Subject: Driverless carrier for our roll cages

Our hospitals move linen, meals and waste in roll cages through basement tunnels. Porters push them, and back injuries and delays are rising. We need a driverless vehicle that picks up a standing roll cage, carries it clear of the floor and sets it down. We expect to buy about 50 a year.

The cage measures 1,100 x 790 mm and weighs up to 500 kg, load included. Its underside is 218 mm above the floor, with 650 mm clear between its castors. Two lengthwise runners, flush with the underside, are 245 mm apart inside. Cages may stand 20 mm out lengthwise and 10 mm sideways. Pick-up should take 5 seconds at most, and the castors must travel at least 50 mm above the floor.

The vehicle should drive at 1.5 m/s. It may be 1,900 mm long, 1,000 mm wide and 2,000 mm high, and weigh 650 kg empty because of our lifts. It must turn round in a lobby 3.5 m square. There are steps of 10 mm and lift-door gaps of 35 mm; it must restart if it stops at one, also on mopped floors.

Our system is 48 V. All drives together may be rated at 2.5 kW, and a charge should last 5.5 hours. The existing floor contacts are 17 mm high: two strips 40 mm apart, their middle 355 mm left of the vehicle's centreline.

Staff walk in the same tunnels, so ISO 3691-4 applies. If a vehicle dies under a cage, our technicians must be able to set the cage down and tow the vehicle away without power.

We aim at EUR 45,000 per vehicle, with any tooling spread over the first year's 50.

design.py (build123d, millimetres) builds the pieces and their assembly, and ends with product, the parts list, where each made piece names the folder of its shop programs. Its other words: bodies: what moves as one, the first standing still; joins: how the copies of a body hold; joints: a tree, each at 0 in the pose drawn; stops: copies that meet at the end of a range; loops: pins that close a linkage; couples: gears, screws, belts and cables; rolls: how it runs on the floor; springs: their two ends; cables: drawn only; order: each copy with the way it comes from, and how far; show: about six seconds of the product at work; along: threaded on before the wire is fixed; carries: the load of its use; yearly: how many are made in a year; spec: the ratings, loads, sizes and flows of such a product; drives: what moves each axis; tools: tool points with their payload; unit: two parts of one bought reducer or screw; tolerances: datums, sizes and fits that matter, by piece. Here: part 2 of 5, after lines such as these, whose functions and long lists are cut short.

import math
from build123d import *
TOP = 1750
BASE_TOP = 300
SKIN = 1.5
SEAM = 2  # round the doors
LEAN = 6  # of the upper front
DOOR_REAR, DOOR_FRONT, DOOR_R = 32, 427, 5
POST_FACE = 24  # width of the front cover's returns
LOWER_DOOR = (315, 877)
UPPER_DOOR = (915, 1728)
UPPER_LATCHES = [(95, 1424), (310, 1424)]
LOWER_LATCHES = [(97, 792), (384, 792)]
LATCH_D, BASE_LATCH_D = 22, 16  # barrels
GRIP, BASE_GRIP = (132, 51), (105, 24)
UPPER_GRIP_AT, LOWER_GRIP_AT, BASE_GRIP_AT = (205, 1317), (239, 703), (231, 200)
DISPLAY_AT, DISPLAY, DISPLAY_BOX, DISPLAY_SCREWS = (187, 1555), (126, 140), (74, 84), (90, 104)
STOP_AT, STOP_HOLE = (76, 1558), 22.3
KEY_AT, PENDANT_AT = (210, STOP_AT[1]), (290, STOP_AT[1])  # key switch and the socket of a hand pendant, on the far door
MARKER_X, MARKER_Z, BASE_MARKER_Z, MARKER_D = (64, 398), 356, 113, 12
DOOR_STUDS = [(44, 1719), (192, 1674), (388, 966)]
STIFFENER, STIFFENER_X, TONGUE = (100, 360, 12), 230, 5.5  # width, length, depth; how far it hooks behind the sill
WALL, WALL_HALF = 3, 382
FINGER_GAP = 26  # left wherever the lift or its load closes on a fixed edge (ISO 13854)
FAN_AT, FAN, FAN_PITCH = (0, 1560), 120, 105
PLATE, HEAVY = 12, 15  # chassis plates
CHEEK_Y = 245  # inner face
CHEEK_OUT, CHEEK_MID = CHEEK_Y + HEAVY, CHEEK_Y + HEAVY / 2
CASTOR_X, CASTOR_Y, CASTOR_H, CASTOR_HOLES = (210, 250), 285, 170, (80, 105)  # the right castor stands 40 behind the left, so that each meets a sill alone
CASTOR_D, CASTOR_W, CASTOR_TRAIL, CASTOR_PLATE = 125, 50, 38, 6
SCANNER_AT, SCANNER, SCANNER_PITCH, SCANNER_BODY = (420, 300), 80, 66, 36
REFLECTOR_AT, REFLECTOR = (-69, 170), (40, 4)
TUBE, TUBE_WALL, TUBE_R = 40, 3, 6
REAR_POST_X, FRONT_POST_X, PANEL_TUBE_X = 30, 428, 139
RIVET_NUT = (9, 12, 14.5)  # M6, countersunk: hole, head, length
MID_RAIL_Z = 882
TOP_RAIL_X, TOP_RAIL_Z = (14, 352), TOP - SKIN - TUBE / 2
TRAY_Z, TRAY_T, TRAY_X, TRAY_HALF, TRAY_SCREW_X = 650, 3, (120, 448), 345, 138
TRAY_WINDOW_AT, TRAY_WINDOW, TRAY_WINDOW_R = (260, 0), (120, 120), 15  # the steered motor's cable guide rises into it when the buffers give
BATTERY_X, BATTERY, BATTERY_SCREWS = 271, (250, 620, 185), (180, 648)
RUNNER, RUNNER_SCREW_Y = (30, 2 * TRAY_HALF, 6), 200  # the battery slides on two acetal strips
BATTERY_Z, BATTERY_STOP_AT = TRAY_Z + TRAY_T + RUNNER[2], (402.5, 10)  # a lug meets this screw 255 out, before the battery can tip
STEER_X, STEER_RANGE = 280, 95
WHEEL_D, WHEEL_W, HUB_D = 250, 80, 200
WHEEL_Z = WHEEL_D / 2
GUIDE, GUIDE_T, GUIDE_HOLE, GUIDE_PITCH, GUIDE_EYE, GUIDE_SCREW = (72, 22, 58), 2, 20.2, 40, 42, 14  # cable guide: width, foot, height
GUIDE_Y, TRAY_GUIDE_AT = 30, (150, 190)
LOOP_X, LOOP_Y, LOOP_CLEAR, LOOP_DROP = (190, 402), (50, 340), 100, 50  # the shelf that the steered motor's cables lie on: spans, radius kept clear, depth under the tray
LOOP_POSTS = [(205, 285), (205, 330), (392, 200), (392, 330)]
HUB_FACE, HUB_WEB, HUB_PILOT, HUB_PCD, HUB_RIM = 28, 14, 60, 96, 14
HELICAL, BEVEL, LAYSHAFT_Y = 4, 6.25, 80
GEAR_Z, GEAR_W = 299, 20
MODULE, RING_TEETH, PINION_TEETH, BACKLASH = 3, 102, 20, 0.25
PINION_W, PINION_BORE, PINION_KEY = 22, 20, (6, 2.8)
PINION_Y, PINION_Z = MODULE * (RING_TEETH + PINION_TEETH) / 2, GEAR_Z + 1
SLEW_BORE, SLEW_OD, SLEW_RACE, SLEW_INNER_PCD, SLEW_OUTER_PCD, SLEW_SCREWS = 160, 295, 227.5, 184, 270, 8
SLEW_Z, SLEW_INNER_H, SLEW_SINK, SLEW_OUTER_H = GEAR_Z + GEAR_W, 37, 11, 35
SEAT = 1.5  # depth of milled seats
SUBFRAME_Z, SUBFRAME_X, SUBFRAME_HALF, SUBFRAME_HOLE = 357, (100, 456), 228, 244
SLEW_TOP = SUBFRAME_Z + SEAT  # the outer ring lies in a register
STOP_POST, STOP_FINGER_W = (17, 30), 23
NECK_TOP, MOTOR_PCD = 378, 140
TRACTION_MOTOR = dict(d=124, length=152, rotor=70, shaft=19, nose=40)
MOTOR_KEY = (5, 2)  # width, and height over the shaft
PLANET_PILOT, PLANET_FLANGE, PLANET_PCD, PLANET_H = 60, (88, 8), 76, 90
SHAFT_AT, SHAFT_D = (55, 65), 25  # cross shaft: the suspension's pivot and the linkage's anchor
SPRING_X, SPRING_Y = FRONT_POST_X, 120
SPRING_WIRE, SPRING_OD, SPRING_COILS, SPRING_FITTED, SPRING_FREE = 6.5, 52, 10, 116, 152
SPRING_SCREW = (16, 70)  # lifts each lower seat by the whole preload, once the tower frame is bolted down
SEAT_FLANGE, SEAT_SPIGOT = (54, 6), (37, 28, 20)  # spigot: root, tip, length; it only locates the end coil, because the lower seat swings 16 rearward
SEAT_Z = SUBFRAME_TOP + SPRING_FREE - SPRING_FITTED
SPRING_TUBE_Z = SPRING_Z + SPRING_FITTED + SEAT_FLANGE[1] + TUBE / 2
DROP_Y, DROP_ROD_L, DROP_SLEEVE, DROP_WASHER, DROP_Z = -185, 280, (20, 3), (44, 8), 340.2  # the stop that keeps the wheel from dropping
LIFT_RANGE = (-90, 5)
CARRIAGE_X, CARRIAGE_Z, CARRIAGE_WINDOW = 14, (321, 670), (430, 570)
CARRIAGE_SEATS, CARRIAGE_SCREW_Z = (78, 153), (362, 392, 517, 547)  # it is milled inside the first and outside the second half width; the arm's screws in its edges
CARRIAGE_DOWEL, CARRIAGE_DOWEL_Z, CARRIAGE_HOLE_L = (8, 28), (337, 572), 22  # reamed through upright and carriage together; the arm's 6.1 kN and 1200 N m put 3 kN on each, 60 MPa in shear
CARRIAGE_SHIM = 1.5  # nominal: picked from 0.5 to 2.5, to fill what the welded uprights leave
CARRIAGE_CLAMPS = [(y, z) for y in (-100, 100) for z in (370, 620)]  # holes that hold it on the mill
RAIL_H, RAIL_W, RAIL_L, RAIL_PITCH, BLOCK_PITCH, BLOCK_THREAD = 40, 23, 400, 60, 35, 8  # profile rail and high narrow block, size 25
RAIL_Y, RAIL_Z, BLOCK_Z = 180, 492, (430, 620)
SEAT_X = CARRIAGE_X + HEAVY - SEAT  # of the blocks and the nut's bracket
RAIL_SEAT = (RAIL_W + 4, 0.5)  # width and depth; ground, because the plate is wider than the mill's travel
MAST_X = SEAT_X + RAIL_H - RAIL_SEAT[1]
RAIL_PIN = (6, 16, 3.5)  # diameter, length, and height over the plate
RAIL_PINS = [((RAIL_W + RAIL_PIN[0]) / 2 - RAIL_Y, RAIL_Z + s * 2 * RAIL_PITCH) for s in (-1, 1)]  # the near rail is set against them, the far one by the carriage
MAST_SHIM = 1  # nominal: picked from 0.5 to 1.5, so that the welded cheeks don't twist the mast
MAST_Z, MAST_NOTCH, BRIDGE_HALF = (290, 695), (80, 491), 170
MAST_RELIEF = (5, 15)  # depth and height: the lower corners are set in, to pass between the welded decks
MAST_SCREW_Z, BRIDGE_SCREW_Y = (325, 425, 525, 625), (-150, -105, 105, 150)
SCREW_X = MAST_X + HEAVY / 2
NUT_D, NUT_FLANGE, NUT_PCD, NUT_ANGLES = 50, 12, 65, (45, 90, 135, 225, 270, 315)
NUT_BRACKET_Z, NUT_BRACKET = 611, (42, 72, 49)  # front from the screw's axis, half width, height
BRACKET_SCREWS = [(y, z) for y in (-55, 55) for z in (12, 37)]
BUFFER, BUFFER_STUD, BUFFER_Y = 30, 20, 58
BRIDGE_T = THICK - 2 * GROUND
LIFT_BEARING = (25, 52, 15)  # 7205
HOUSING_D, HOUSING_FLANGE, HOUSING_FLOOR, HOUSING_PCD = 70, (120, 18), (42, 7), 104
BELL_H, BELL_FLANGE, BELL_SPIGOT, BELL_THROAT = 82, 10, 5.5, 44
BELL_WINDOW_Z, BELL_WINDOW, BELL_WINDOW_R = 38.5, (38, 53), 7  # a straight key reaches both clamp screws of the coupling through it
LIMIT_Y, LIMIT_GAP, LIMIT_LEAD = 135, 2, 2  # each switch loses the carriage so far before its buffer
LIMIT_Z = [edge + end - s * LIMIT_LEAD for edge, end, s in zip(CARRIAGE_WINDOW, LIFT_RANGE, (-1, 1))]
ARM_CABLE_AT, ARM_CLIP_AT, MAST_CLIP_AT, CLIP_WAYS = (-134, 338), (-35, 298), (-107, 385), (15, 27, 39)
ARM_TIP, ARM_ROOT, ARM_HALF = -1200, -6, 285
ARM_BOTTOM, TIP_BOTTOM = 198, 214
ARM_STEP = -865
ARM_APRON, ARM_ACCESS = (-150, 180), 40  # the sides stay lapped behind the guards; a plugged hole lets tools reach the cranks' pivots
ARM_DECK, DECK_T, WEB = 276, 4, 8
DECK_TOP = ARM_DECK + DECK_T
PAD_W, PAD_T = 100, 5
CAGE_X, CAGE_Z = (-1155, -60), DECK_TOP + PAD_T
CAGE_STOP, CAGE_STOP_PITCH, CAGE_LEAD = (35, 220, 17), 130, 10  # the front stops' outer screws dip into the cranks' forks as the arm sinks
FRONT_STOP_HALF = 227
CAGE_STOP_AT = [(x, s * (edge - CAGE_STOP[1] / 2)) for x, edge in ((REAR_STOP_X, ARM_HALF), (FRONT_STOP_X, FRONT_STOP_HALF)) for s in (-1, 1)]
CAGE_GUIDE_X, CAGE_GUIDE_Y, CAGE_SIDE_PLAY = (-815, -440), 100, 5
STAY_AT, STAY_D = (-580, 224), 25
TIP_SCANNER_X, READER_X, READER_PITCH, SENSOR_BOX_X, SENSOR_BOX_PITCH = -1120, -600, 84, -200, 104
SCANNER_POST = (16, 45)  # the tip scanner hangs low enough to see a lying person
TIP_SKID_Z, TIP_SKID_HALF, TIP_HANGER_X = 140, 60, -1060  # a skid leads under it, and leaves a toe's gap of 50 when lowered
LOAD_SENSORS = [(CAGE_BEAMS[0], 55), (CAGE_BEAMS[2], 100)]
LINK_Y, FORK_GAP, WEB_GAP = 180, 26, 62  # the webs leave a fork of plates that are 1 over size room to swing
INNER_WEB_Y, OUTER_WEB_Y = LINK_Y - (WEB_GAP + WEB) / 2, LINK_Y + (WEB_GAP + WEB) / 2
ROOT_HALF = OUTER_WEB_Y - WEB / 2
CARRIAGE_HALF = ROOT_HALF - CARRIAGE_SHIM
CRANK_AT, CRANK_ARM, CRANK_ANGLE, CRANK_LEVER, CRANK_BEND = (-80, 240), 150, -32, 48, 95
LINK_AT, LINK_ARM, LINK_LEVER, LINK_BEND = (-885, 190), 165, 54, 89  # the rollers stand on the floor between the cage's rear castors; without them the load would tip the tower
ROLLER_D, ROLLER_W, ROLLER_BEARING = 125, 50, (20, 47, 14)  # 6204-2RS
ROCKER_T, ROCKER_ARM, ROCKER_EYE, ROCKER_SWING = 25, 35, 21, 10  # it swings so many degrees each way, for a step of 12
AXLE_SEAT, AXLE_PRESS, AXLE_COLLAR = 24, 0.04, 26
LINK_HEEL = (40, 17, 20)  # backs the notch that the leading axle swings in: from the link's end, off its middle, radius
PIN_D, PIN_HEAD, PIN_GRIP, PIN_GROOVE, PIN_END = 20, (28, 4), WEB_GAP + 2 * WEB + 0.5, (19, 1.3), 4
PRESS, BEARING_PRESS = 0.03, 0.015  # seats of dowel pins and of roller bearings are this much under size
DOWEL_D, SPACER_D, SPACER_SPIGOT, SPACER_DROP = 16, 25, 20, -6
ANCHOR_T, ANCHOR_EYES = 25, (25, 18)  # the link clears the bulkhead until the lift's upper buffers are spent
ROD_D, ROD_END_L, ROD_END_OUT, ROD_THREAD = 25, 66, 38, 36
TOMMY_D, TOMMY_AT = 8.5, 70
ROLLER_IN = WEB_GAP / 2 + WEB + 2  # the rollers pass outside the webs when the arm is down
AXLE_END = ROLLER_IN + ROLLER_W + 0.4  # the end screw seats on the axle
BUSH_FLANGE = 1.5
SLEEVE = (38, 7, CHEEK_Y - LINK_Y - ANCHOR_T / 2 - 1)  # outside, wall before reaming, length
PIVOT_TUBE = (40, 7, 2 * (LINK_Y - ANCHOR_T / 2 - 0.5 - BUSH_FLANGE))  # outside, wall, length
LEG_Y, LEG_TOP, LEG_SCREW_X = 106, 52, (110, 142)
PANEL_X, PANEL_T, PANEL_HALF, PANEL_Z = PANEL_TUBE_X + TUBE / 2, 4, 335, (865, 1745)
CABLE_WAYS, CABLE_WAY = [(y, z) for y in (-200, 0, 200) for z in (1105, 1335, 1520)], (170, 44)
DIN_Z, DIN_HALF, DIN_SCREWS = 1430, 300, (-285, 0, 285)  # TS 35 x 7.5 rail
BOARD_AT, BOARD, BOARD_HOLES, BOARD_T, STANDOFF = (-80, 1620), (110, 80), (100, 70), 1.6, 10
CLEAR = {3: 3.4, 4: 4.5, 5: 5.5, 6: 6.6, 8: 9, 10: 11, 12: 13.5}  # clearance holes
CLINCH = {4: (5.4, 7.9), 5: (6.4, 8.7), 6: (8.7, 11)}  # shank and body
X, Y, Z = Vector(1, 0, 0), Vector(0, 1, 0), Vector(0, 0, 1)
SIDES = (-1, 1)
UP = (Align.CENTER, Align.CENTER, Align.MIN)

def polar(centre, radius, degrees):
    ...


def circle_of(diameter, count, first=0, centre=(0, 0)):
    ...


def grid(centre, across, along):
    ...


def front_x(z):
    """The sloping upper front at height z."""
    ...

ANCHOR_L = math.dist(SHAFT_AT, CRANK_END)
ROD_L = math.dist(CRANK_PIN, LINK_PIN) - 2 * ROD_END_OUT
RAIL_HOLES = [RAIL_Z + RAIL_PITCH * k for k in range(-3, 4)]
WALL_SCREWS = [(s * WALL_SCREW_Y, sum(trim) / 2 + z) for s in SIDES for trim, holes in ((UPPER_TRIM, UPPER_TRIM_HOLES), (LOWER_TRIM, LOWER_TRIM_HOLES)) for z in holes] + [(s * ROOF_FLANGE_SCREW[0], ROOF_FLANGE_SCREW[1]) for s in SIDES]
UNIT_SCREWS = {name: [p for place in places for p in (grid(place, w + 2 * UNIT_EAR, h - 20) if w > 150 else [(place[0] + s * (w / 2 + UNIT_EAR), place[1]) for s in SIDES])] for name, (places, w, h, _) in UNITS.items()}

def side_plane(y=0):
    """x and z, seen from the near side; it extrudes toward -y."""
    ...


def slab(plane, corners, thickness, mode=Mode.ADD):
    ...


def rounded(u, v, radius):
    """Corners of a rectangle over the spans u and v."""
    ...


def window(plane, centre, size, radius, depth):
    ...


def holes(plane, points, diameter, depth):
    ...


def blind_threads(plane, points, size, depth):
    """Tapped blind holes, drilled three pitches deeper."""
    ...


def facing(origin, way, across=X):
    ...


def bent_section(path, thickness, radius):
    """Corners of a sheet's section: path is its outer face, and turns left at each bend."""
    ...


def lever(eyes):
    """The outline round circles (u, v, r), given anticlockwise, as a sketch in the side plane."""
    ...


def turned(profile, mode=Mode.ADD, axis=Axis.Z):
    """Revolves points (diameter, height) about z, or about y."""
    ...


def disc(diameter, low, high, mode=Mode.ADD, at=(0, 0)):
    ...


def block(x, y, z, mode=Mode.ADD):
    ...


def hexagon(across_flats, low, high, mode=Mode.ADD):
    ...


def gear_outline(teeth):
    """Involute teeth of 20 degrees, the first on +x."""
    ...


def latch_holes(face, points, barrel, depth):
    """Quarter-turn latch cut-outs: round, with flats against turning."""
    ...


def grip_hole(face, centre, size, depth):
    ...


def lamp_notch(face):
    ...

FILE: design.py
def upper_door(display):
    low, high = UPPER_DOOR
    inset = POST_FACE / math.cos(math.radians(LEAN)) + SEAM
    with BuildPart() as part:
        face = side_plane(SKIN / 2)
        slab(face, [(DOOR_REAR, low, DOOR_R), (front_x(low) - inset, low, DOOR_R), (front_x(high) - inset, high, DOOR_R), (DOOR_REAR, high, DOOR_R)], SKIN)
        latch_holes(face, UPPER_LATCHES, LATCH_D, SKIN)
        grip_hole(face, UPPER_GRIP_AT, GRIP, SKIN)
        holes(face, [STOP_AT], STOP_HOLE, SKIN)
        holes(face, DOOR_STUDS, 5.2, SKIN)
        if display:
            window(face, DISPLAY_AT, [v + 1 for v in DISPLAY_BOX], 3, SKIN)
            holes(face, grid(DISPLAY_AT, *DISPLAY_SCREWS), CLINCH[4][0], SKIN)
        else:
            holes(face, [KEY_AT, PENDANT_AT], STOP_HOLE, SKIN)
    return part.part


def make_display_door():
    return upper_door(True)


def make_upper_door():
    return upper_door(False)


def make_lower_door():
    with BuildPart() as part:
        face = side_plane(SKIN / 2)
        slab(face, rounded((DOOR_REAR, DOOR_FRONT), LOWER_DOOR, DOOR_R), SKIN)
        lamp_notch(face)
        latch_holes(face, LOWER_LATCHES, LATCH_D, SKIN)
        grip_hole(face, LOWER_GRIP_AT, GRIP, SKIN)
        holes(face, [(x, MARKER_Z) for x in MARKER_X], MARKER_D + 0.3, SKIN)
    return part.part


def make_door_stiffener():  # its back lies on y = 0 and its lower end hooks behind the sill
    width, length, depth = STIFFENER
    with BuildPart() as part:
        slab(Plane.XY, bent_section([(-width / 2, depth), (-width / 2, 0), (width / 2, 0), (width / 2, depth)], SKIN, SKIN), length)
    return part.part


def make_rear_wall():
    with BuildPart() as part:
        slab(Plane.YZ, rounded((-WALL_HALF, WALL_HALF), (BASE_TOP + 4, TOP - 4), 6), WALL)
        holes(Plane.YZ, WALL_SCREWS, CLEAR[6], WALL)
        for width, top in ((ARM_HALF, CAGE_Z), (FRONT_STOP_HALF, DECK_TOP + CAGE_STOP[2])):  # clear of the raised deck and its stops
            window(Plane.YZ, (0, BASE_TOP - 20), (2 * (width + FINGER_GAP), 2 * (top + LIFT_RANGE[1] + FINGER_GAP - BASE_TOP + 20)), 5, WALL)
        holes(Plane.YZ, grid(FAN_AT, FAN_PITCH, FAN_PITCH), CLEAR[4], WALL)  # fan and its slots
        for k in range(-5, 6):
            window(Plane.YZ, (FAN_AT[0], FAN_AT[1] + 10 * k), (2 * round(math.sqrt(57**2 - (10 * k) ** 2)), 5), 2, WALL)
    return part.part


TRAY_GUIDE_NUTS = [(TRAY_GUIDE_AT[0] - GUIDE_SCREW, TRAY_GUIDE_AT[1] + s * GUIDE_PITCH / 2) for s in SIDES]


def make_battery_tray():
    with BuildPart() as part:
        slab(side_plane(TRAY_HALF), bent_section([(TRAY_X[0], 25), (TRAY_X[0], 0), (TRAY_X[1], 0), (TRAY_X[1], 25)], TRAY_T, TRAY_T), 2 * TRAY_HALF)
        holes(Plane.XY, [(x, s * CHEEK_MID) for x in (TRAY_SCREW_X, FRONT_POST_X) for s in SIDES], 8.4, TRAY_T)
        holes(Plane.XY, grid((BATTERY_X, 0), *BATTERY_SCREWS), CLINCH[6][0], TRAY_T)
        holes(Plane.XY, TRAY_GUIDE_NUTS, CLINCH[4][0], TRAY_T)
        holes(Plane.XY, [*grid((BATTERY_X, 0), BATTERY_SCREWS[0], 2 * RUNNER_SCREW_Y), BATTERY_STOP_AT], 6, TRAY_T)
        holes(Plane.XY, LOOP_POSTS, 4, TRAY_T)
        window(Plane.XY, TRAY_WINDOW_AT, TRAY_WINDOW, TRAY_WINDOW_R, TRAY_T)
    return part.part


SINK_D = 13.5  # ISO 10642 M6


def make_battery_runner():
    width, length, thickness = RUNNER
    with BuildPart() as part:
        slab(Plane.XY, rounded((-width / 2, width / 2), (-length / 2, length / 2), 5), thickness)
        holes(Plane.XY, [(0, s * BATTERY_SCREWS[1] / 2) for s in SIDES], 8.4, thickness)
        with Locations(*[(0, s * RUNNER_SCREW_Y, thickness) for s in SIDES]):
            CounterSinkHole(CLEAR[6] / 2, SINK_D / 2, counter_sink_angle=90)
    return part.part


def make_loop_shelf():
    with BuildPart() as part:
        slab(Plane.XY, rounded(LOOP_X, LOOP_Y, 0), GUIDE_T)
        disc(2 * LOOP_CLEAR, 0, GUIDE_T, Mode.SUBTRACT, (STEER_X, 0))
        fillet(part.edges().filter_by(Axis.Z), 2)
        holes(Plane.XY, LOOP_POSTS, CLEAR[4], GUIDE_T)
    return part.part


def make_electronics_plate():
    with BuildPart() as part:
        slab(Plane.XY.offset(PANEL_Z[0]), bent_section([(24, PANEL_HALF), (0, PANEL_HALF), (0, -PANEL_HALF), (24, -PANEL_HALF)], PANEL_T, PANEL_T), PANEL_Z[1] - PANEL_Z[0])
        holes(Plane.YZ, [(s * CHEEK_MID, z) for s in SIDES for z in (MID_RAIL_Z, TOP_RAIL_Z)], 8.4, PANEL_T)
        holes(Plane.YZ, [p for points in UNIT_SCREWS.values() for p in points] + [(y, DIN_Z) for y in DIN_SCREWS], 4, PANEL_T)
        holes(Plane.YZ, grid(BOARD_AT, *BOARD_HOLES), 3, PANEL_T)
        for way in CABLE_WAYS:
            window(Plane.YZ, way, CABLE_WAY, 15, PANEL_T)
    return part.part


def make_lamp_board():
    with BuildPart() as part:
        slab(Plane.XY, rounded(*[(-v / 2, v / 2) for v in BOARD], 0), BOARD_T)
        holes(Plane.XY, grid((0, 0), *BOARD_HOLES), 3.2, BOARD_T)
    return part.part


# ================================================================ subframe, steering and wheel
SLEW_REGISTER = SLEW_OD + 0.1  # milled H8, for the ring's h8 centring diameter


def make_subframe_plate():
    """About the steering axis. Nothing is welded to it, so that the ring's register stays flat."""
    rear, front = (x - STEER_X for x in SUBFRAME_X)
    half, finger = SUBFRAME_HALF, 180 / SLEW_SCREWS + 90
    with BuildPart() as part:
        right = [(front, half, 10), (-60, half, 30), (rear, LEG_Y + 25, 15)]
        slab(Plane.XY, right + [(c[0], -c[1], c[2]) for c in right[::-1]], HEAVY)
        disc(SUBFRAME_HOLE, 0, HEAVY, Mode.SUBTRACT)
        for s in SIDES:  # steering stops
            slab(Plane.XY.rotated((0, 0, s * finger)), rounded((SLEW_BORE / 2 + 2, SUBFRAME_HOLE / 2 + 6), (-STOP_FINGER_W / 2, STOP_FINGER_W / 2), 3), HEAVY)
            holes(Plane.XY, [(0, s * PINION_Y)], PLANET_PILOT, HEAVY)
            holes(Plane.XY, circle_of(PLANET_PCD, 4, 45, (0, s * PINION_Y)), 5, HEAVY)
        holes(Plane.XY, circle_of(SLEW_OUTER_PCD, SLEW_SCREWS, 180 / SLEW_SCREWS), CLEAR[10], HEAVY)
        window(Plane.XY, (front, DROP_Y), (2 * (SUBFRAME_X[1] - SPRING_X + 28), DROP_SLEEVE[0] + 4), 11, HEAVY)
        holes(Plane.XY, [(x - STEER_X, s * LEG_Y) for x in LEG_SCREW_X for s in SIDES], CLEAR[8], HEAVY)
        holes(Plane.XY, [(SPRING_X - STEER_X, s * SPRING_Y) for s in SIDES], SPRING_SCREW[0], HEAVY)
        disc(SLEW_REGISTER, 0, SEAT, Mode.SUBTRACT)
    return part.part


LEG_EYE, LEG_KNEE = 29, 270  # the eye just clears the bulkhead; the tube welded into it stiffens it


def make_subframe_leg():
    rear = SUBFRAME_X[0]
    with BuildPart() as part:
        face = side_plane(HEAVY / 2)
        extrude(lever([(*SHAFT_AT, LEG_EYE), (rear + LEG_TOP / 2, LEG_KNEE, LEG_TOP / 2)]), amount=HEAVY / 2, both=True)
        slab(face, rounded((rear, rear + LEG_TOP), (LEG_KNEE, SUBFRAME_Z), 0), HEAVY)
        holes(face, [SHAFT_AT], PIVOT_TUBE[0] + 0.4, HEAVY)
        blind_threads(facing((0, 0, SUBFRAME_Z), -Z), [(x, 0) for x in LEG_SCREW_X], 8, 18)
    return part.part


PIVOT_SEAT = [(SHAFT_D + 4.4, 0), (SHAFT_D + 3, 0.7), (SHAFT_D + 3, HEAVY + 1), (PIVOT_TUBE[0] - 2 * PIVOT_TUBE[1], HEAVY + 1)]  # diameter and depth


def make_pivot_tube():
    """Ties both legs' feet together, and holds both bushes in line, well outside its welds."""
    outside, _, length = PIVOT_TUBE
    end = [(d, length / 2 - depth) for d, depth in [(outside, 0), *PIVOT_SEAT]]
    with BuildPart() as part:
        turned(end + [(d, -z) for d, z in end[::-1]])
    return part.part


def make_subframe_web():
    half = LEG_Y - HEAVY / 2
    with BuildPart() as part:
        slab(Plane.YZ, rounded((-half, half), (LEG_KNEE, SUBFRAME_Z), 0), PLATE)
    return part.part


SEAT_PROFILE = [(SEAT_SPIGOT[1] - 2, SEAT_FLANGE[1] + SEAT_SPIGOT[2]), (SEAT_SPIGOT[1], SEAT_FLANGE[1] + SEAT_SPIGOT[2] - 1), (SEAT_SPIGOT[0], SEAT_FLANGE[1] + SPRING_WIRE), (SEAT_SPIGOT[0], SEAT_FLANGE[1]), SEAT_FLANGE, (SEAT_FLANGE[0], 0)]
SEAT_HOLE = (SPRING_SCREW[0] + 0.5, SUBFRAME_Z + SPRING_SCREW[1] - SEAT_Z)  # the screw's tip bears on its floor


def make_upper_spring_seat():
    with BuildPart() as part:
        turned([(0, SEAT_PROFILE[0][1]), *SEAT_PROFILE, (0, 0)])
    return part.part


def make_spring_seat():
    with BuildPart() as part:
        turned([(0, SEAT_PROFILE[0][1]), *SEAT_PROFILE, (0, 0)])
        holes(Plane.XY, [(0, 0)], *SEAT_HOLE)
    return part.part


def sleeve(outside, wall, length):
    with BuildPart() as part:
        disc(outside, 0, length)
        disc(outside - 2 * wall, 0, length, Mode.SUBTRACT)
    return part.part


def make_suspension_spring():
    return sleeve(SPRING_OD, SPRING_WIRE, SPRING_FITTED)


DROP_L = SPRING_TUBE_Z - TUBE / 2 - DROP_Z


def make_drop_sleeve():
    return sleeve(*DROP_SLEEVE, DROP_L)


def make_drop_washer():
    return sleeve(DROP_WASHER[0], (DROP_WASHER[0] - CLEAR[12]) / 2, DROP_WASHER[1])


def make_steering_stop_post():
    return sleeve(STOP_POST[0], 3, STOP_POST[1])


RING_BORE = [(SLEW_BORE + 2, GEAR_W), (SLEW_BORE, GEAR_W - 1), (SLEW_BORE, 1.5), (SLEW_BORE + 3, 0)]


def make_ring_gear():
    with BuildPart() as part:
        extrude(gear_outline(RING_TEETH), amount=GEAR_W, dir=Z)
        turned([(0, GEAR_W), *RING_BORE, (0, 0)], Mode.SUBTRACT)
        holes(Plane.XY, circle_of(SLEW_INNER_PCD, SLEW_SCREWS), CLEAR[10], GEAR_W)
    return part.part


def make_steering_pinion():
    with BuildPart() as part:
        extrude(gear_outline(PINION_TEETH), amount=PINION_W, dir=Z)
        turned([(0, 0), (PINION_BORE + 1, 0), (PINION_BORE, 0.5), (PINION_BORE, PINION_W - 0.5), (PINION_BORE + 1, PINION_W), (0, PINION_W)], Mode.SUBTRACT)
        block((0, PINION_BORE / 2 + PINION_KEY[1]), (-PINION_KEY[0] / 2, PINION_KEY[0] / 2), (0, PINION_W), Mode.SUBTRACT)  # DIN 6885 keyway
    return part.part


GUIDE_EYES = [(s * GUIDE_PITCH / 2, GUIDE_EYE) for s in SIDES]
GUIDE_SCREWS = [(s * GUIDE_PITCH / 2, GUIDE_SCREW) for s in SIDES]


def make_cable_guide():
    """Holds one end of the steered motor's slack loop. Its foot lies on z = 0, toward +y."""
    width, foot, height = GUIDE
    with BuildPart() as part:
        slab(Plane.YZ.offset(-width / 2), bent_section([(0, height), (0, 0), (foot, 0)], GUIDE_T, GUIDE_T), width)
        holes(side_plane(GUIDE_T), GUIDE_EYES, GUIDE_HOLE, GUIDE_T)
        holes(Plane.XY, GUIDE_SCREWS, CLEAR[4], GUIDE_T)
    return part.part


SHAFT_FIT, SHAFT_L = SHAFT_D - 0.04, 2 * CHEEK_OUT + 1


def tapped_bar(side, size, depth):
    """Turned from points (diameter, height) about its middle, and tapped at both ends."""
    end = side[-1][1]
    turned([(0, -end), *side, (0, end)])
    for s in SIDES:
        blind_threads(facing((0, 0, s * end), -s * Z), [(0, 0)], size, depth)


SHAFT_SEAT = SHAFT_L / 2 - CHEEK_Y + SLEEVE[2]
SHAFT_END = [(21, 0), (24.8, 7), (24.8, SHAFT_SEAT), (SHAFT_FIT, SHAFT_SEAT + 0.5)]  # diameter and depth: a cone finds the bores, and the ends have 0.2 of play in the welded cheeks and sleeves


def make_cross_shaft():
    end = [(d, SHAFT_L / 2 - depth) for d, depth in SHAFT_END]
    with BuildPart() as part:
        tapped_bar([(d, -z) for d, z in end] + end[::-1], 10, 20)
    return part.part


def make_shaft_sleeve():
    """Carries the cross shaft right beside the anchor link."""
    outside, _, length = SLEEVE
    return sleeve(outside, (outside - SHAFT_D) / 2, length)


# ================================================================ mast and lift drive
def make_mast_plate(stock=0):
    """The rails' seats are ground flat, and the bridge's edge square to them; stock is what the laser leaves on that edge."""
    (low, high), (width, depth), (inset, rise) = MAST_Z, RAIL_SEAT, MAST_RELIEF
    with BuildPart() as part:
        foot = [(CHEEK_OUT - inset, low), (CHEEK_OUT - inset, low + rise), (CHEEK_OUT, low + rise + inset)]
        right = [*foot, (CHEEK_OUT, TRAY_Z), (RAIL_Y + 35, high - 1), (BRIDGE_HALF, high - 1), (BRIDGE_HALF, high + stock), (MAST_NOTCH[0], high + stock), (*MAST_NOTCH, 5)]
        slab(Plane.YZ, right + [(-c[0], *c[1:]) for c in right[::-1]], HEAVY)
        for s in SIDES:
            block((0, depth), (s * RAIL_Y - width / 2, s * RAIL_Y + width / 2), (low, high + 1), Mode.SUBTRACT)
        holes(Plane.YZ, RAIL_PINS, RAIL_PIN[0] - PRESS, HEAVY)
        holes(Plane.YZ, [(s * RAIL_Y, z) for s in SIDES for z in RAIL_HOLES], CLEAR[6], HEAVY)
        holes(Plane.YZ, [(s * CHEEK_MID, z) for s in SIDES for z in MAST_SCREW_Z], CLEAR[8], HEAVY)
        holes(Plane.YZ, [(LIMIT_Y, z) for z in LIMIT_Z], 12, HEAVY)
        holes(Plane.YZ, [ARM_CABLE_AT], 44, HEAVY)  # the arm's cables
        holes(Plane.YZ, [MAST_CLIP_AT], 6, HEAVY)
        blind_threads(facing((HEAVY / 2, 0, high), -Z, Y), [(y, 0) for y in BRIDGE_SCREW_Y], 8, 18)
        blind_threads(facing((HEAVY / 2, 0, MAST_NOTCH[1]), -Z, Y), [(s * BUFFER_Y, 0) for s in SIDES], 8, BUFFER_STUD + 2)
    return part.part


def make_mast_shim():
    """Slotted, to slide in past two loosened screws."""
    pitch = MAST_SCREW_Z[1] - MAST_SCREW_Z[0]
    with BuildPart() as part:
        slab(Plane.XY, rounded((-pitch / 2 - 15, pitch / 2 + 15), (-HEAVY / 2, 17), 2), MAST_SHIM)
        for s in SIDES:
            window(Plane.XY, (s * pitch / 2, -10), (CLEAR[8], 20 + CLEAR[8]), 4, MAST_SHIM)
    return part.part


def make_mast_bridge(stock=0):
    """Both faces are ground; stock is what each has before. The housing floats in it, to find the nut's axis."""
    face, thickness = Plane.XY.offset(-stock), BRIDGE_T + 2 * stock
    with BuildPart() as part:
        right = [(20, -BRIDGE_HALF, 8), (56, -60, 30), (56, 60, 30), (20, BRIDGE_HALF, 8)]
        slab(face, right + [(-c[0], *c[1:]) for c in right[::-1]], thickness)
        holes(face, [(0, 0)], HOUSING_D + 1, thickness)
        holes(face, [(0, y) for y in BRIDGE_SCREW_Y], CLEAR[8], thickness)
        holes(face, [(0, s * BUFFER_Y) for s in SIDES], 8, thickness)
        holes(face, circle_of(HOUSING_PCD, 4, 45), 6, thickness)
    return part.part


HOUSING_L = BRIDGE_T + HOUSING_FLANGE[1]
HOUSING_OUTSIDE = [(HOUSING_D - 2, 0), (HOUSING_D, 1), (HOUSING_D, BRIDGE_T), (HOUSING_FLANGE[0], BRIDGE_T), (HOUSING_FLANGE[0], HOUSING_L)]
HOUSING_INSIDE = [(LIFT_BEARING[1] + 2, HOUSING_L), (LIFT_BEARING[1], HOUSING_L - 1), (LIFT_BEARING[1], HOUSING_FLOOR[1]), HOUSING_FLOOR, (HOUSING_FLOOR[0], 0)]


def make_bearing_housing():
    with BuildPart() as part:
        turned(HOUSING_OUTSIDE + HOUSING_INSIDE)
        holes(Plane.XY, circle_of(HOUSING_PCD, 4, 45), CLEAR[6], HOUSING_L)
    return part.part


BELL_PILOT = LIFT_BEARING[1] - 0.06
BELL_LOWER = [(BELL_PILOT - 1, -BELL_SPIGOT), (BELL_PILOT, 0.5 - BELL_SPIGOT), (BELL_PILOT, 0), (HOUSING_FLANGE[0], 0), (HOUSING_FLANGE[0], BELL_FLANGE)]
BELL_UPPER = [(PLANET_FLANGE[0] - 1, BELL_H), (PLANET_FLANGE[0], BELL_H - 0.5), (PLANET_FLANGE[0], BELL_FLANGE), (HOUSING_FLANGE[0], BELL_FLANGE)]
BELL_INSIDE = [(PLANET_PILOT + 1, BELL_H), (PLANET_PILOT, BELL_H - 0.5), (PLANET_PILOT, BELL_H - 10), (BELL_THROAT, BELL_H - 18), (BELL_THROAT, -BELL_SPIGOT)]


def make_motor_bell():
    with BuildPart() as part:
        turned(BELL_LOWER + BELL_UPPER[2::-1] + BELL_INSIDE)
        holes(Plane.XY, circle_of(HOUSING_PCD, 4, 45), CLEAR[6], BELL_FLANGE)
        blind_threads(facing((0, 0, BELL_H), -Z), circle_of(PLANET_PCD, 4, 45), 5, 14)
        window(side_plane(-BELL_THROAT / 4 + 1), (0, BELL_WINDOW_Z), BELL_WINDOW, BELL_WINDOW_R, PLANET_FLANGE[0] / 2)
    return part.part


# ================================================================ arm: one weldment
CARRIAGE_SCREWS, CARRIAGE_DOWELS = ([((CARRIAGE_X + SEAT_X) / 2, z) for z in heights] for heights in (CARRIAGE_SCREW_Z, CARRIAGE_DOWEL_Z))
CARRIAGE_DOWEL_SEAT = CARRIAGE_DOWEL[0] - PRESS

def make_arm_deck():
    with BuildPart() as part:
        right = [(CARRIAGE_X, ROOT_HALF), (ARM_ROOT, ROOT_HALF), (ARM_ROOT, ARM_HALF), (ARM_TIP, ARM_HALF)]
        slab(Plane.XY, right + [(x, -y) for x, y in right[::-1]], DECK_T)
        holes(Plane.XY, [(x, y + s * CAGE_STOP_PITCH / 2) for x, y in CAGE_STOP_AT for s in SIDES], CLEAR[6], DECK_T)
        holes(Plane.XY, [p for x in CAGE_GUIDE_X for p in grid((x, 0), CAGE_STOP_PITCH, 2 * CAGE_GUIDE_Y)], CLEAR[6], DECK_T)
        holes(Plane.XY, [(x, s * pitch / 2) for x, pitch in ((READER_X, READER_PITCH), (SENSOR_BOX_X, SENSOR_BOX_PITCH)) for s in SIDES], 4, DECK_T)
        holes(Plane.XY, [(READER_X, 0)], 62, DECK_T)
        holes(Plane.XY, LOAD_SENSORS, 12, DECK_T)
    return part.part


def make_arm_side():
    with BuildPart() as part:
        face = side_plane(WEB / 2)
        apron, low = ARM_APRON
        slab(face, [(ARM_ROOT, low, 4), (ARM_ROOT, ARM_DECK), (ARM_TIP, ARM_DECK), (ARM_TIP, TIP_BOTTOM + 12), (ARM_TIP + 22, TIP_BOTTOM), (ARM_STEP, TIP_BOTTOM, 4), (ARM_STEP, ARM_BOTTOM, 4), (apron - 20, ARM_BOTTOM, 10), (apron, low, 10)], WEB)
        holes(face, [CRANK_AT], ARM_ACCESS, WEB)
        holes(face, [STAY_AT], CLEAR[10], WEB)
    return part.part


def arm_web(root, upright=False):
    x, z = LINK_AT
    with BuildPart() as part:
        face = side_plane(WEB / 2)
        slab(face, [*root, (ARM_TIP + WEB, ARM_DECK), (ARM_TIP + WEB, TIP_BOTTOM + 12), (x - 60, TIP_BOTTOM, 20), (x - 22, z - 24, 20), (x + 22, z - 24, 20), (x + 55, ARM_BOTTOM + 4, 20)], WEB)
        holes(face, [CRANK_AT, LINK_AT], PIN_D, WEB)
        if upright:
            holes(face, CARRIAGE_SCREWS, CLEAR[8], WEB)
            holes(face, CARRIAGE_DOWELS, CARRIAGE_DOWEL_SEAT, WEB)
    return part.part


def make_inner_web():
    return arm_web([(CARRIAGE_X + HEAVY, ARM_BOTTOM + 4), (CARRIAGE_X + HEAVY, ARM_DECK)])


def make_outer_web():
    """Its upright is shimmed, screwed and dowelled to the carriage's edge, on bare faces."""
    back, front, top = CARRIAGE_X - 8, MAST_X - 7, CARRIAGE_DOWEL_Z[-1] + 18
    return arm_web([(front, ARM_BOTTOM + 4, 25), (front, 400), (back + 31, top, 5), (back, top, 5), (back, ARM_DECK, 10)], upright=True)


def make_carriage_shim():  # about a dowel; slotted, to slide in from the front past two loose screws
    places, back = [0, *(z - CARRIAGE_DOWEL_Z[0] for z in CARRIAGE_SCREW_Z[:2])], (CARRIAGE_X - SEAT_X) / 2
    with BuildPart() as part:
        face = side_plane(CARRIAGE_SHIM / 2)
        slab(face, rounded((back, back + 22), (-12, places[-1] + 12), 2), CARRIAGE_SHIM)
        for z in places:
            window(face, (-10, z), (20 + CLEAR[8], CLEAR[8]), 4, CARRIAGE_SHIM)
    return part.part


def make_root_bar():
    with BuildPart() as part:
        slab(Plane.YZ, rounded((-ROOT_HALF, ROOT_HALF), (ARM_DECK, CARRIAGE_Z[0] - 1), 0), HEAVY)
        holes(Plane.YZ, [ARM_CLIP_AT], 6, HEAVY)
    return part.part


def make_arm_rib():
    half = INNER_WEB_Y - WEB / 2
    with BuildPart() as part:
        slab(Plane.YZ, rounded((-half, half), (TIP_BOTTOM, ARM_DECK), 0), WEB)
        window(Plane.YZ, (0, 244), (200, 32), 12, WEB)
    return part.part


def make_tip_plate():
    half, low = ARM_HALF - WEB, TIP_BOTTOM + 12
    with BuildPart() as part:
        slab(Plane.YZ, rounded((-half, half), (low, ARM_DECK), 0), WEB)
        window(Plane.YZ, (0, low), (110, 2 * (ARM_DECK - SCANNER_POST[1] + 3 - low)), 4, WEB)  # the scanner slides in here
    return part.part


def make_skid_hanger():  # in the tip scanner's dead sector
    half, low, tongue = INNER_WEB_Y - WEB / 2, TIP_BOTTOM + 8, 45
    with BuildPart() as part:
        right = [(tongue, TIP_SKID_Z + WEB), (tongue, low, 12), (half, low), (half, ARM_DECK)]
        slab(Plane.YZ, right + [(-c[0], *c[1:]) for c in right[::-1]], WEB)
        window(Plane.YZ, (0, 216), (40, 26), 8, WEB)  # cable way
    return part.part


def make_tip_skid():
    half, front = TIP_SKID_HALF, TIP_HANGER_X + WEB + 8
    with BuildPart() as part:
        slab(Plane.XY, [(ARM_TIP, -half, 30), (front, -half, 5), (front, half, 5), (ARM_TIP, half, 30)], WEB)
        holes(Plane.XY, grid((TIP_SCANNER_X, 0), SCANNER_PITCH, SCANNER_PITCH), 14, WEB)  # for the scanner's screws
    return part.part


def make_scanner_post():
    diameter, length = SCANNER_POST
    with BuildPart() as part:
        disc(diameter, 0, length)
        blind_threads(facing((0, 0, length), -Z), [(0, 0)], 5, 12)
    return part.part


STAY_L = ARM_HALF - WEB - OUTER_WEB_Y - WEB / 2


def make_side_stay():
    with BuildPart() as part:
        disc(STAY_D, 0, STAY_L)
        blind_threads(facing((0, 0, STAY_L), -Z), [(0, 0)], 10, 18)
    return part.part


def make_carriage_plate(stock=0):
    """The seats of the blocks and of the nut's bracket are milled in one set-up, and nothing is welded to it; stock is what the laser leaves on each side edge."""
    (inner, outer), (low, high), edge = CARRIAGE_SEATS, CARRIAGE_Z, CARRIAGE_HALF + stock
    with BuildPart() as part:
        slab(Plane.YZ, [(-edge, low), (edge, low), (edge, high), (-edge, high)], HEAVY)
        window(Plane.YZ, (LIMIT_Y, sum(CARRIAGE_WINDOW) / 2), (26, CARRIAGE_WINDOW[1] - CARRIAGE_WINDOW[0]), 5, HEAVY)  # its ends trip the limit switches
        for span in ((-edge, -outer), (-inner, inner), (outer, edge)):
            block((HEAVY - SEAT, HEAVY), span, CARRIAGE_Z, Mode.SUBTRACT)
        holes(Plane.YZ, [p for s in SIDES for z in BLOCK_Z for p in grid((s * RAIL_Y, z), BLOCK_PITCH, BLOCK_PITCH)], CLEAR[6], HEAVY)
        holes(Plane.YZ, [(y, NUT_BRACKET_Z + z) for y, z in BRACKET_SCREWS], CLEAR[10], HEAVY)
        holes(Plane.YZ, CARRIAGE_CLAMPS, CLEAR[5], HEAVY)
        for s in SIDES:
            side_edge = facing(((HEAVY - SEAT) / 2, s * edge, 0), -s * Y, Z)
            blind_threads(side_edge, [(z, 0) for z in CARRIAGE_SCREW_Z], 8, CARRIAGE_HOLE_L)
            holes(side_edge, [(z, 0) for z in CARRIAGE_DOWEL_Z], CARRIAGE_DOWEL_SEAT, CARRIAGE_HOLE_L)
    return part.part


NUT_BORE = NUT_D + 1.5


def make_nut_bracket():  # about the screw's axis; its back and top are milled square to each other
    (front, half, height), back = NUT_BRACKET, SEAT_X - SCREW_X
    with BuildPart() as part:
        block((back, front), (-half, half), (0, height))
        disc(NUT_BORE, 0, height, Mode.SUBTRACT)
        blind_threads(facing((0, 0, height), -Z), [polar((0, 0), NUT_PCD / 2, a) for a in NUT_ANGLES], 8, 20)
        blind_threads(Plane.YZ.offset(back), BRACKET_SCREWS, 10, 27)
    return part.part


def make_deck_pad():
    with BuildPart() as part:
        slab(Plane.XY, rounded(CAGE_X, (-PAD_W / 2, PAD_W / 2), 8), PAD_T)
    return part.part


CAGE_STOP_SECTION = [(-CAGE_STOP[0] / 2, 0), (CAGE_STOP[0] / 2, 0), (CAGE_STOP[0] / 2, 8), (CAGE_STOP[0] / 2 - CAGE_LEAD, CAGE_STOP[2]), (-CAGE_STOP[0] / 2, CAGE_STOP[2])]


def make_cage_stop():
    with BuildPart() as part:
        slab(side_plane(CAGE_STOP[1] / 2), CAGE_STOP_SECTION, CAGE_STOP[1])
        with Locations(*[(0, s * CAGE_STOP_PITCH / 2, CAGE_STOP[2]) for s in SIDES]):
            CounterSinkHole(CLEAR[6] / 2, SINK_D / 2, counter_sink_angle=90)
    return part.part


# ================================================================ linkage: each lever lies along +x from its pivot
DOWEL_SEAT = DOWEL_D - PRESS


def lever_cheek(arm, end_eye, short, bend, notched=False):
    pin = polar((0, 0), short, -bend)
    with BuildPart() as part:
        face = side_plane(HEAVY / 2)
        heel = [(arm - LINK_HEEL[0], -LINK_HEEL[1], LINK_HEEL[2])] * notched
        extrude(lever([(0, 0, 24), (*pin, 18), *heel, (arm, 0, end_eye)]), amount=HEAVY / 2, both=True)
        if notched:
            with BuildSketch(face) as notch:
                SlotArc(Edge.make_three_point_arc(*[polar((arm, 0), ROCKER_ARM, a) for a in (90, 135, 180)]), AXLE_COLLAR + 3)
            extrude(notch.sketch, amount=HEAVY, mode=Mode.SUBTRACT)
        holes(face, [(0, 0)], PIN_D + 3, HEAVY)
        holes(face, [pin, (arm, 0)], DOWEL_SEAT, HEAVY)
        holes(face, [(arm / 2, SPACER_DROP)], SPACER_SPIGOT + 0.4, HEAVY)
    return part.part


def make_crank_cheek():
    return lever_cheek(CRANK_ARM, 18, CRANK_LEVER, CRANK_BEND)


def make_link_cheek():
    return lever_cheek(LINK_ARM, 20, LINK_LEVER, LINK_BEND, notched=True)


SPACER_L = FORK_GAP + 2 * HEAVY - 6
SPACER_END = [(SPACER_SPIGOT - 2, SPACER_L / 2), (SPACER_SPIGOT, SPACER_L / 2 - 1), (SPACER_SPIGOT, FORK_GAP / 2), (SPACER_D, FORK_GAP / 2)]


def make_cheek_spacer():  # its shoulders set the fork's gap; plug-welded in both cheeks
    with BuildPart() as part:
        turned([(0, SPACER_L / 2), *SPACER_END, *((d, -z) for d, z in SPACER_END[::-1]), (0, -SPACER_L / 2)])
    return part.part


def make_anchor_link():
    with BuildPart() as part:
        extrude(lever([(0, 0, ANCHOR_EYES[0]), (ANCHOR_L, 0, ANCHOR_EYES[1])]), amount=ANCHOR_T / 2, both=True)
        holes(side_plane(ANCHOR_T / 2), [(0, 0)], SHAFT_D + 3, ANCHOR_T)
        holes(side_plane(ANCHOR_T / 2), [(ANCHOR_L, 0)], DOWEL_D + 2, ANCHOR_T)
    return part.part


def make_push_rod():
    """Tapped right-hand at the crank's end and left-hand at the roller's: a tommy bar turns it in place to level the deck.
    The forks keep both rod ends from turning, so one jam nut locks it, at the crank's end where a spanner fits."""
    with BuildPart() as part:
        tapped_bar([(ROD_D, s * ROD_L / 2) for s in SIDES], 16, ROD_THREAD)
        holes(Plane.YZ.offset(-ROD_D / 2), [(0, TOMMY_AT - ROD_L / 2)], TOMMY_D, ROD_D)
    return part.part


def make_roller_rocker():
    """Swings in the link's fork, with the inner roller ahead of its pivot and the outer one behind."""
    with BuildPart() as part:
        face = side_plane(ROCKER_T / 2)
        with BuildSketch(face):
            SlotCenterToCenter(2 * ROCKER_ARM, 2 * ROCKER_EYE)
        extrude(amount=ROCKER_T)
        holes(face, [(0, 0)], DOWEL_D + 2, ROCKER_T)
        holes(face, [(s * ROCKER_ARM, 0) for s in SIDES], AXLE_SEAT, ROCKER_T)
    return part.part


AXLE_FIT, AXLE_TIGHT, AXLE_START = ROLLER_BEARING[0] - 0.04, AXLE_SEAT + AXLE_PRESS, 0.5 - ROCKER_T / 2


def axle_ends(stock=0):
    """Seat and journal, each from its end to the collar; stock is left on their diameters for grinding."""
    return [[(d - 2, end), (d + stock, end + way * (1 + stock / 2)), (d + stock, shoulder), (AXLE_COLLAR, shoulder)] for d, end, way, shoulder in ((AXLE_TIGHT, AXLE_START, 1, ROCKER_T / 2), (AXLE_FIT, AXLE_END, -1, ROLLER_IN))]


def make_roller_axle():
    """Pressed into the rocker up to its collar; z = 0 is the rocker's middle."""
    seat, journal = axle_ends()
    with BuildPart() as part:
        turned([(0, AXLE_START), *seat, *journal[::-1], (0, AXLE_END)])
        blind_threads(facing((0, 0, AXLE_END), -Z), [(0, 0)], 8, 16)
    return part.part


PIN_FIT, PIN_L = PIN_D - 0.04, PIN_GRIP + PIN_GROOVE[1] + PIN_END


def make_pivot_pin():
    """The head bears on z = 0; DIN 471 groove."""
    groove = PIN_GRIP + PIN_GROOVE[1]
    with BuildPart() as part:
        turned([(0, -PIN_HEAD[1]), (PIN_HEAD[0], -PIN_HEAD[1]), (PIN_HEAD[0], 0), (PIN_FIT, 0), (PIN_FIT, PIN_GRIP), (PIN_GROOVE[0], PIN_GRIP), (PIN_GROOVE[0], groove), (PIN_FIT, groove), (PIN_FIT, PIN_L - 1), (PIN_FIT - 2, PIN_L), (0, PIN_L)])
    return part.part


# ================================================================ standard parts
CAP_HEADS = {3: (5.5, 2.5), 4: (7, 3), 5: (8.5, 4), 6: (10, 5), 8: (13, 6), 10: (16, 8), 12: (18, 10)}  # head, key
BUTTON_HEADS = {4: (7.6, 2.2, 2.5), 5: (9.5, 2.75, 3), 6: (10.5, 3.3, 4), 8: (14, 4.4, 5), 10: (17.5, 5.5, 6)}  # head, height, key


def make_screw(standard, size, length):
    shank = [(0, -length), (size - 1, -length), (size, 0.5 - length)]
    with BuildPart() as part:
        if standard == "ISO4762":
            head, key = CAP_HEADS[size]
            turned([*shank, (size, 0), (head, 0), (head, 0.9 * size), (head - 0.2 * size, size), (0, size)])
            hexagon(key, 0.45 * size, size, Mode.SUBTRACT)
        elif standard == "ISO7380":
            head, high, key = BUTTON_HEADS[size]
            turned([*shank, (size, 0), (head, 0), (head, 0.15 * high), (0.8 * head, 0.65 * high), (1.3 * key, high), (0, high)])
            hexagon(key, 0.4 * high, high, Mode.SUBTRACT)
        elif standard == "ISO4017":
            turned([*shank, (size, 0), (0, 0)])
            hexagon(1.5 * size, 0, 0.625 * size)
        else:  # ISO 10642
            turned([*shank, (size, -0.62 * size), (2.24 * size, 0), (0, 0)])
            hexagon(4, -2.5, 0, Mode.SUBTRACT)
    return part.part


def make_nut(size, across_flats, height):
    with BuildPart() as part:
        hexagon(across_flats, 0, height)
        disc(size, 0, height, Mode.SUBTRACT)
    return part.part


def make_threaded_rod():
    with BuildPart() as part:
        disc(12, -DROP_ROD_L, 0)
    return part.part


LOCK_NUTS = {4: (7, 3.2, 5), 6: (10, 5.2, 7), 12: (18, 10.8, 14.4)}  # ISO 10511: across flats, hexagon, whole height


def make_lock_nut(size):
    flats, body, high = LOCK_NUTS[size]
    with BuildPart() as part:
        hexagon(flats, 0, body)
        turned([(size, body), (0.94 * flats, body), (0.8 * flats, high), (size, high)])
        disc(size, 0, body, Mode.SUBTRACT)
    return part.part


def make_rivet_nut():
    """Its head lies flush in z = 0; drawn without the collar that setting folds behind the wall"""
    hole, head, length = RIVET_NUT
    with BuildPart() as part:
        turned([(7.2, 0), (head, 0), (hole, (hole - head) / 2), (hole, -length), (6, -length), (6, 7 - length), (7.2, 7 - length)])
    return part.part


def make_ring(bore, outside, height):
    """A washer, shim, wrapped bush or bearing drawn as one."""
    return sleeve(outside, (outside - bore) / 2, height)


def make_flanged_bush(bore, outside, flange):
    with BuildPart() as part:
        turned([(bore, -HEAVY), (outside - 0.7, -HEAVY), (outside, 1 - HEAVY), (outside, 0), (flange, 0), (flange, BUSH_FLANGE), (bore, BUSH_FLANGE)])
    return part.part


def make_clinch_nut(size):
    shank, body = CLINCH[size]
    high = 4 if size == 6 else 2
    with BuildPart() as part:
        turned([(size, -0.9), (shank, -0.9), (shank, 0), (body, 0), (body, high), (size, high)])
    return part.part


def make_pin(diameter, length):
    with BuildPart() as part:
        turned([(0, 0), (diameter - 1.6, 0), (diameter, 0.8), (diameter, length - 0.8), (diameter - 1.6, length), (0, length)])
    return part.part


def make_circlip():
    with BuildPart() as part:
        disc(23.2, 0, 1.2, at=(0, 0.5))
        block((-5.8, 5.8), (-12.5, -7), (0, 1.2))
        disc(PIN_GROOVE[0], 0, 1.2, Mode.SUBTRACT)
        block((-1.8, 1.8), (-14, 0), (0, 1.2), Mode.SUBTRACT)
        holes(Plane.XY, [(s * 3.8, -10.6) for s in SIDES], 2, 1.2)
    return part.part


def make_rod_end():
    """The stud points along +z, the bore lies along y."""
    with BuildPart() as part:
        disc(16, 15, ROD_END_L)
        turned([(DOWEL_D + 0.04, -10.5), (20, -10.5), (24, -7.5), (42, -7.5), (42, 7.5), (24, 7.5), (20, 10.5), (DOWEL_D + 0.04, 10.5)], axis=Axis.Y)
    return part.part


def make_standoff(size, flats, length):
    with BuildPart() as part:
        hexagon(flats, 0, length)
        disc(size, -6, 0)
        disc(size, length - 2 * size, length, Mode.SUBTRACT)
    return part.part


def make_tow_eye():
    """DIN 580 M10; its collar bears on z = 0."""
    with BuildPart() as part:
        turned([(0, -17), (8.2, -17), (10, -16.1), (10, 0), (25, 0), (25, 3.6), (6, 8), (0, 8)])
        with Locations((0, 0, 22.5)):
            Torus(17.5, 4.9, rotation=(90, 0, 0))
    return part.part


def make_hole_plug():
    """The plate's face is z = 0."""
    body = ARM_ACCESS - 0.2
    with BuildPart() as part:
        turned([(0, 1.5), (body + 3, 1.5), (body + 5, 0), (body, 0), (body, -WEB), (body + 1.4, -WEB), (body - 1, -WEB - 4), (body - 2.6, -WEB - 4), (body - 2.6, 0), (0, 0)])
        with Locations((0, 0, -WEB - 4)):  # slits between its claws
            for angle in (0, 45, 90, 135):
                Box(body + 4, 2, WEB + 4, rotation=(0, 0, angle), align=UP, mode=Mode.SUBTRACT)
    return part.part


def make_reflector():
    side, thickness = REFLECTOR
    with BuildPart() as part:
        slab(Plane.XY, rounded((-side / 2, side / 2), (-side / 2, side / 2), 2), thickness)
        chamfer(part.edges().group_by(Axis.Z)[-1], 1.5)
    return part.part


def make_buffer():
    with BuildPart() as part:
        turned([(0, -BUFFER_STUD), (8, -BUFFER_STUD), (8, 0), (BUFFER, 0), (BUFFER, BUFFER - 2), (BUFFER - 4, BUFFER), (0, BUFFER)])
    return part.part


# ================================================================ wheels
def make_castor_plate():
    """The top of the plate is z = 0."""
    with BuildPart() as part:
        slab(Plane.XY.offset(-CASTOR_PLATE), rounded((-55, 55), (-68, 68), 10), CASTOR_PLATE)
        holes(Plane.XY.offset(-CASTOR_PLATE), grid((0, 0), *CASTOR_HOLES), CLEAR[10], CASTOR_PLATE)
        turned([(0, -CASTOR_PLATE), (80, -CASTOR_PLATE), (80, -14), (20, -14), (20, -32.2), (30, -32.2), (30, -36), (0, -36)])
    return part.part


CASTOR_AXLE = CASTOR_D / 2 - CASTOR_H


def make_castor_fork():
    inner = CASTOR_W / 2 + 4
    with BuildPart() as part:
        slab(side_plane(inner + 5), [(38, -26), (-42, -26), (-CASTOR_TRAIL - 18, CASTOR_AXLE - 16, 12), (-CASTOR_TRAIL + 14, CASTOR_AXLE - 16, 12), (38, -55)], 2 * inner + 10)
        block((-80, 80), (-inner, inner), (-CASTOR_H, -32), Mode.SUBTRACT)
        disc(84, -26, -14.1)
        disc(30, -62, -32, at=(34, 0))  # spring cartridge
        disc(20.1, -32, -14, Mode.SUBTRACT)
        with Locations((-CASTOR_TRAIL, 0, CASTOR_AXLE)):
            Cylinder(7.5, 2 * inner + 20, rotation=(90, 0, 0))
    return part.part


def make_castor_wheel():
    w, hub = CASTOR_W / 2, CASTOR_W / 2 + 3.8
    half = [(15.1, hub), (40, hub), (40, 12), (95, 12), (100, w), (CASTOR_D - 8, w), (CASTOR_D, w - 5)]
    with BuildPart() as part:
        turned(half + [(d, -h) for d, h in half[::-1]], axis=Axis.Y)
    return part.part


def make_wheel_hub():
    length, rim = WHEEL_W / 2 + HUB_FACE, HUB_D - 2 * HUB_RIM
    with BuildPart() as part:
        turned([(HUB_D - 2, 0), (HUB_D, 1), (HUB_D, length), (rim + 2, length), (rim, length - 1), (rim, HUB_WEB + 3), (rim - 6, HUB_WEB), (HUB_PILOT, HUB_WEB), (HUB_PILOT, 1), (HUB_PILOT + 2, 0)])
        holes(Plane.XY, circle_of(HUB_PCD, 6), CLEAR[10], HUB_WEB)
    return part.part


def make_drive_tyre():
    w = WHEEL_W / 2
    with BuildPart() as part:
        turned([(HUB_D, -w), (WHEEL_D - 10, -w), (WHEEL_D, 6 - w), (WHEEL_D, w - 6), (WHEEL_D - 10, w), (HUB_D, w)], axis=Axis.Y)
    return part.part


def make_load_roller():
    seat, wide = ROLLER_BEARING[1] - BEARING_PRESS, ROLLER_BEARING[2]
    with BuildPart() as part:
        face = [(41, wide), (seat, wide), (seat, 0), (58, 0), (64, 20), (90, 20), (96, 0), (ROLLER_D - 6, 0), (ROLLER_D, 3)]
        turned(face + [(d, ROLLER_W - z) for d, z in face[::-1]])
    return part.part


# ================================================================ traction gearbox, about the steering axis on the floor
HELICAL_Z, BEVEL_Z = (263, 279), (180, 200)
LAYSHAFT_BEARINGS, INPUT_BEARING_Z = (212, 244), 300
WHEEL_BEARINGS = [(40, 68, 19, 50), (25, 52, 16, 106)]  # bore, outside, width, y


def make_traction_gearbox_case():
    wheel_axis = facing((0, 0, WHEEL_Z), Y)
    with BuildPart() as part:
        with Locations(wheel_axis.offset(44).location):
            Cylinder(86, 82, align=UP)
        disc(68, 190, 256, at=(0, LAYSHAFT_Y))
        disc(152, 256, GEAR_Z - 3, at=(0, LAYSHAFT_Y))
        disc(110, 256, GEAR_Z - 3)
        disc(210, GEAR_Z - 17, GEAR_Z)
        disc(SLEW_BORE - 0.1, GEAR_Z, SLEW_Z + SLEW_INNER_H)
        disc(SLEW_BORE - 4, GEAR_Z, NECK_TOP)
        holes(wheel_axis.offset(69), [(0, 0)], 156, 37)  # oil room
        holes(wheel_axis.offset(44), [(0, 0)], WHEEL_BEARINGS[0][1], 25)
        holes(wheel_axis.offset(106), [(0, 0)], WHEEL_BEARINGS[1][1], 17)
        disc(47, 205, 261, Mode.SUBTRACT, (0, LAYSHAFT_Y))
        disc(30, 185, 205, Mode.SUBTRACT, (0, LAYSHAFT_Y))
        disc(136, 261, 281, Mode.SUBTRACT, (0, LAYSHAFT_Y))
        disc(47, 261, 320, Mode.SUBTRACT)
        disc(110, 320, NECK_TOP, Mode.SUBTRACT)
        holes(facing((0, 0, GEAR_Z), -Z), circle_of(SLEW_INNER_PCD, SLEW_SCREWS), 10, 16)
        holes(facing((0, 0, NECK_TOP), -Z), circle_of(MOTOR_PCD, 4, 45), 6, 16)
    return part.part


def make_wheel_shaft():
    """With its flange and bevel wheel, about the wheel's centre."""
    with BuildPart() as part:
        turned([(0, HUB_FACE - 10), (HUB_PILOT - 2, HUB_FACE - 10), (HUB_PILOT - 0.06, HUB_FACE - 9), (HUB_PILOT - 0.06, HUB_FACE), (120, HUB_FACE), (120, 42), (39.94, 42), (39.94, 69.1), (48, 69.1), (48, 94), (110, 94), (110, 89.5), (150, 92.5), (150, 103), (32, 103), (32, 105.9), (24.94, 105.9), (24.94, 122), (0, 122)], axis=Axis.Y)
        holes(side_plane(42), circle_of(HUB_PCD, 6), 10, 42 - HUB_FACE)
    return part.part


def make_layshaft():
    """Bevel pinion below, helical wheel above."""
    low, high = LAYSHAFT_BEARINGS[0] - 0.1, LAYSHAFT_BEARINGS[1] + 14.1
    with BuildPart() as part:
        turned([(0, BEVEL_Z[0]), (18, BEVEL_Z[0]), (24, BEVEL_Z[1]), (24, low), (19.94, low), (19.94, high), (28, high), (28, HELICAL_Z[0]), (127.5, HELICAL_Z[0]), (127.5, HELICAL_Z[1]), (0, HELICAL_Z[1])])
    return part.part


def motor_key(shaft, low, high, mode=Mode.ADD):
    """DIN 6885 key on a motor's shaft, or its keyway."""
    block((0, shaft / 2 + MOTOR_KEY[1]), (-MOTOR_KEY[0] / 2, MOTOR_KEY[0] / 2), (low, high), mode)


def make_input_pinion():
    top, seat = NECK_TOP - 8, NECK_TOP - TRACTION_MOTOR["nose"] - 1
    with BuildPart() as part:
        turned([(0, HELICAL_Z[0]), (31.5, HELICAL_Z[0]), (31.5, INPUT_BEARING_Z - 0.1), (19.94, INPUT_BEARING_Z - 0.1), (19.94, INPUT_BEARING_Z + 14.1), (34, INPUT_BEARING_Z + 14.1), (34, top), (TRACTION_MOTOR["shaft"], top), (TRACTION_MOTOR["shaft"], seat), (0, seat)])
        motor_key(TRACTION_MOTOR["shaft"], seat, top, Mode.SUBTRACT)
    return part.part


def race(radius_side, z):
    """The slewing ring's four-point race, as a ridge that both rings follow."""
    return [(SLEW_RACE + radius_side, z + 6), (SLEW_RACE + radius_side + 12, z), (SLEW_RACE + radius_side, z - 6)]


def make_slewing_inner_ring():
    with BuildPart() as part:
        turned([(SLEW_BORE, 0), (SLEW_BORE, SLEW_INNER_H), (SLEW_RACE - 0.1, SLEW_INNER_H), *race(-0.1, 21), (SLEW_RACE - 0.1, 0)])
        with Locations(*[(*p, SLEW_INNER_H) for p in circle_of(SLEW_INNER_PCD, SLEW_SCREWS)]):
            CounterBoreHole(CLEAR[10] / 2, 8.75, SLEW_SINK)
    return part.part


def make_slewing_outer_ring():
    high = SLEW_TOP - SLEW_Z
    with BuildPart() as part:
        turned([(SLEW_OD, high - SLEW_OUTER_H), (SLEW_OD, high), (SLEW_RACE + 0.1, high), *race(0.1, 21), (SLEW_RACE + 0.1, high - SLEW_OUTER_H)])
        holes(Plane.XY, circle_of(SLEW_OUTER_PCD, SLEW_SCREWS, 180 / SLEW_SCREWS), 10, high)
    return part.part
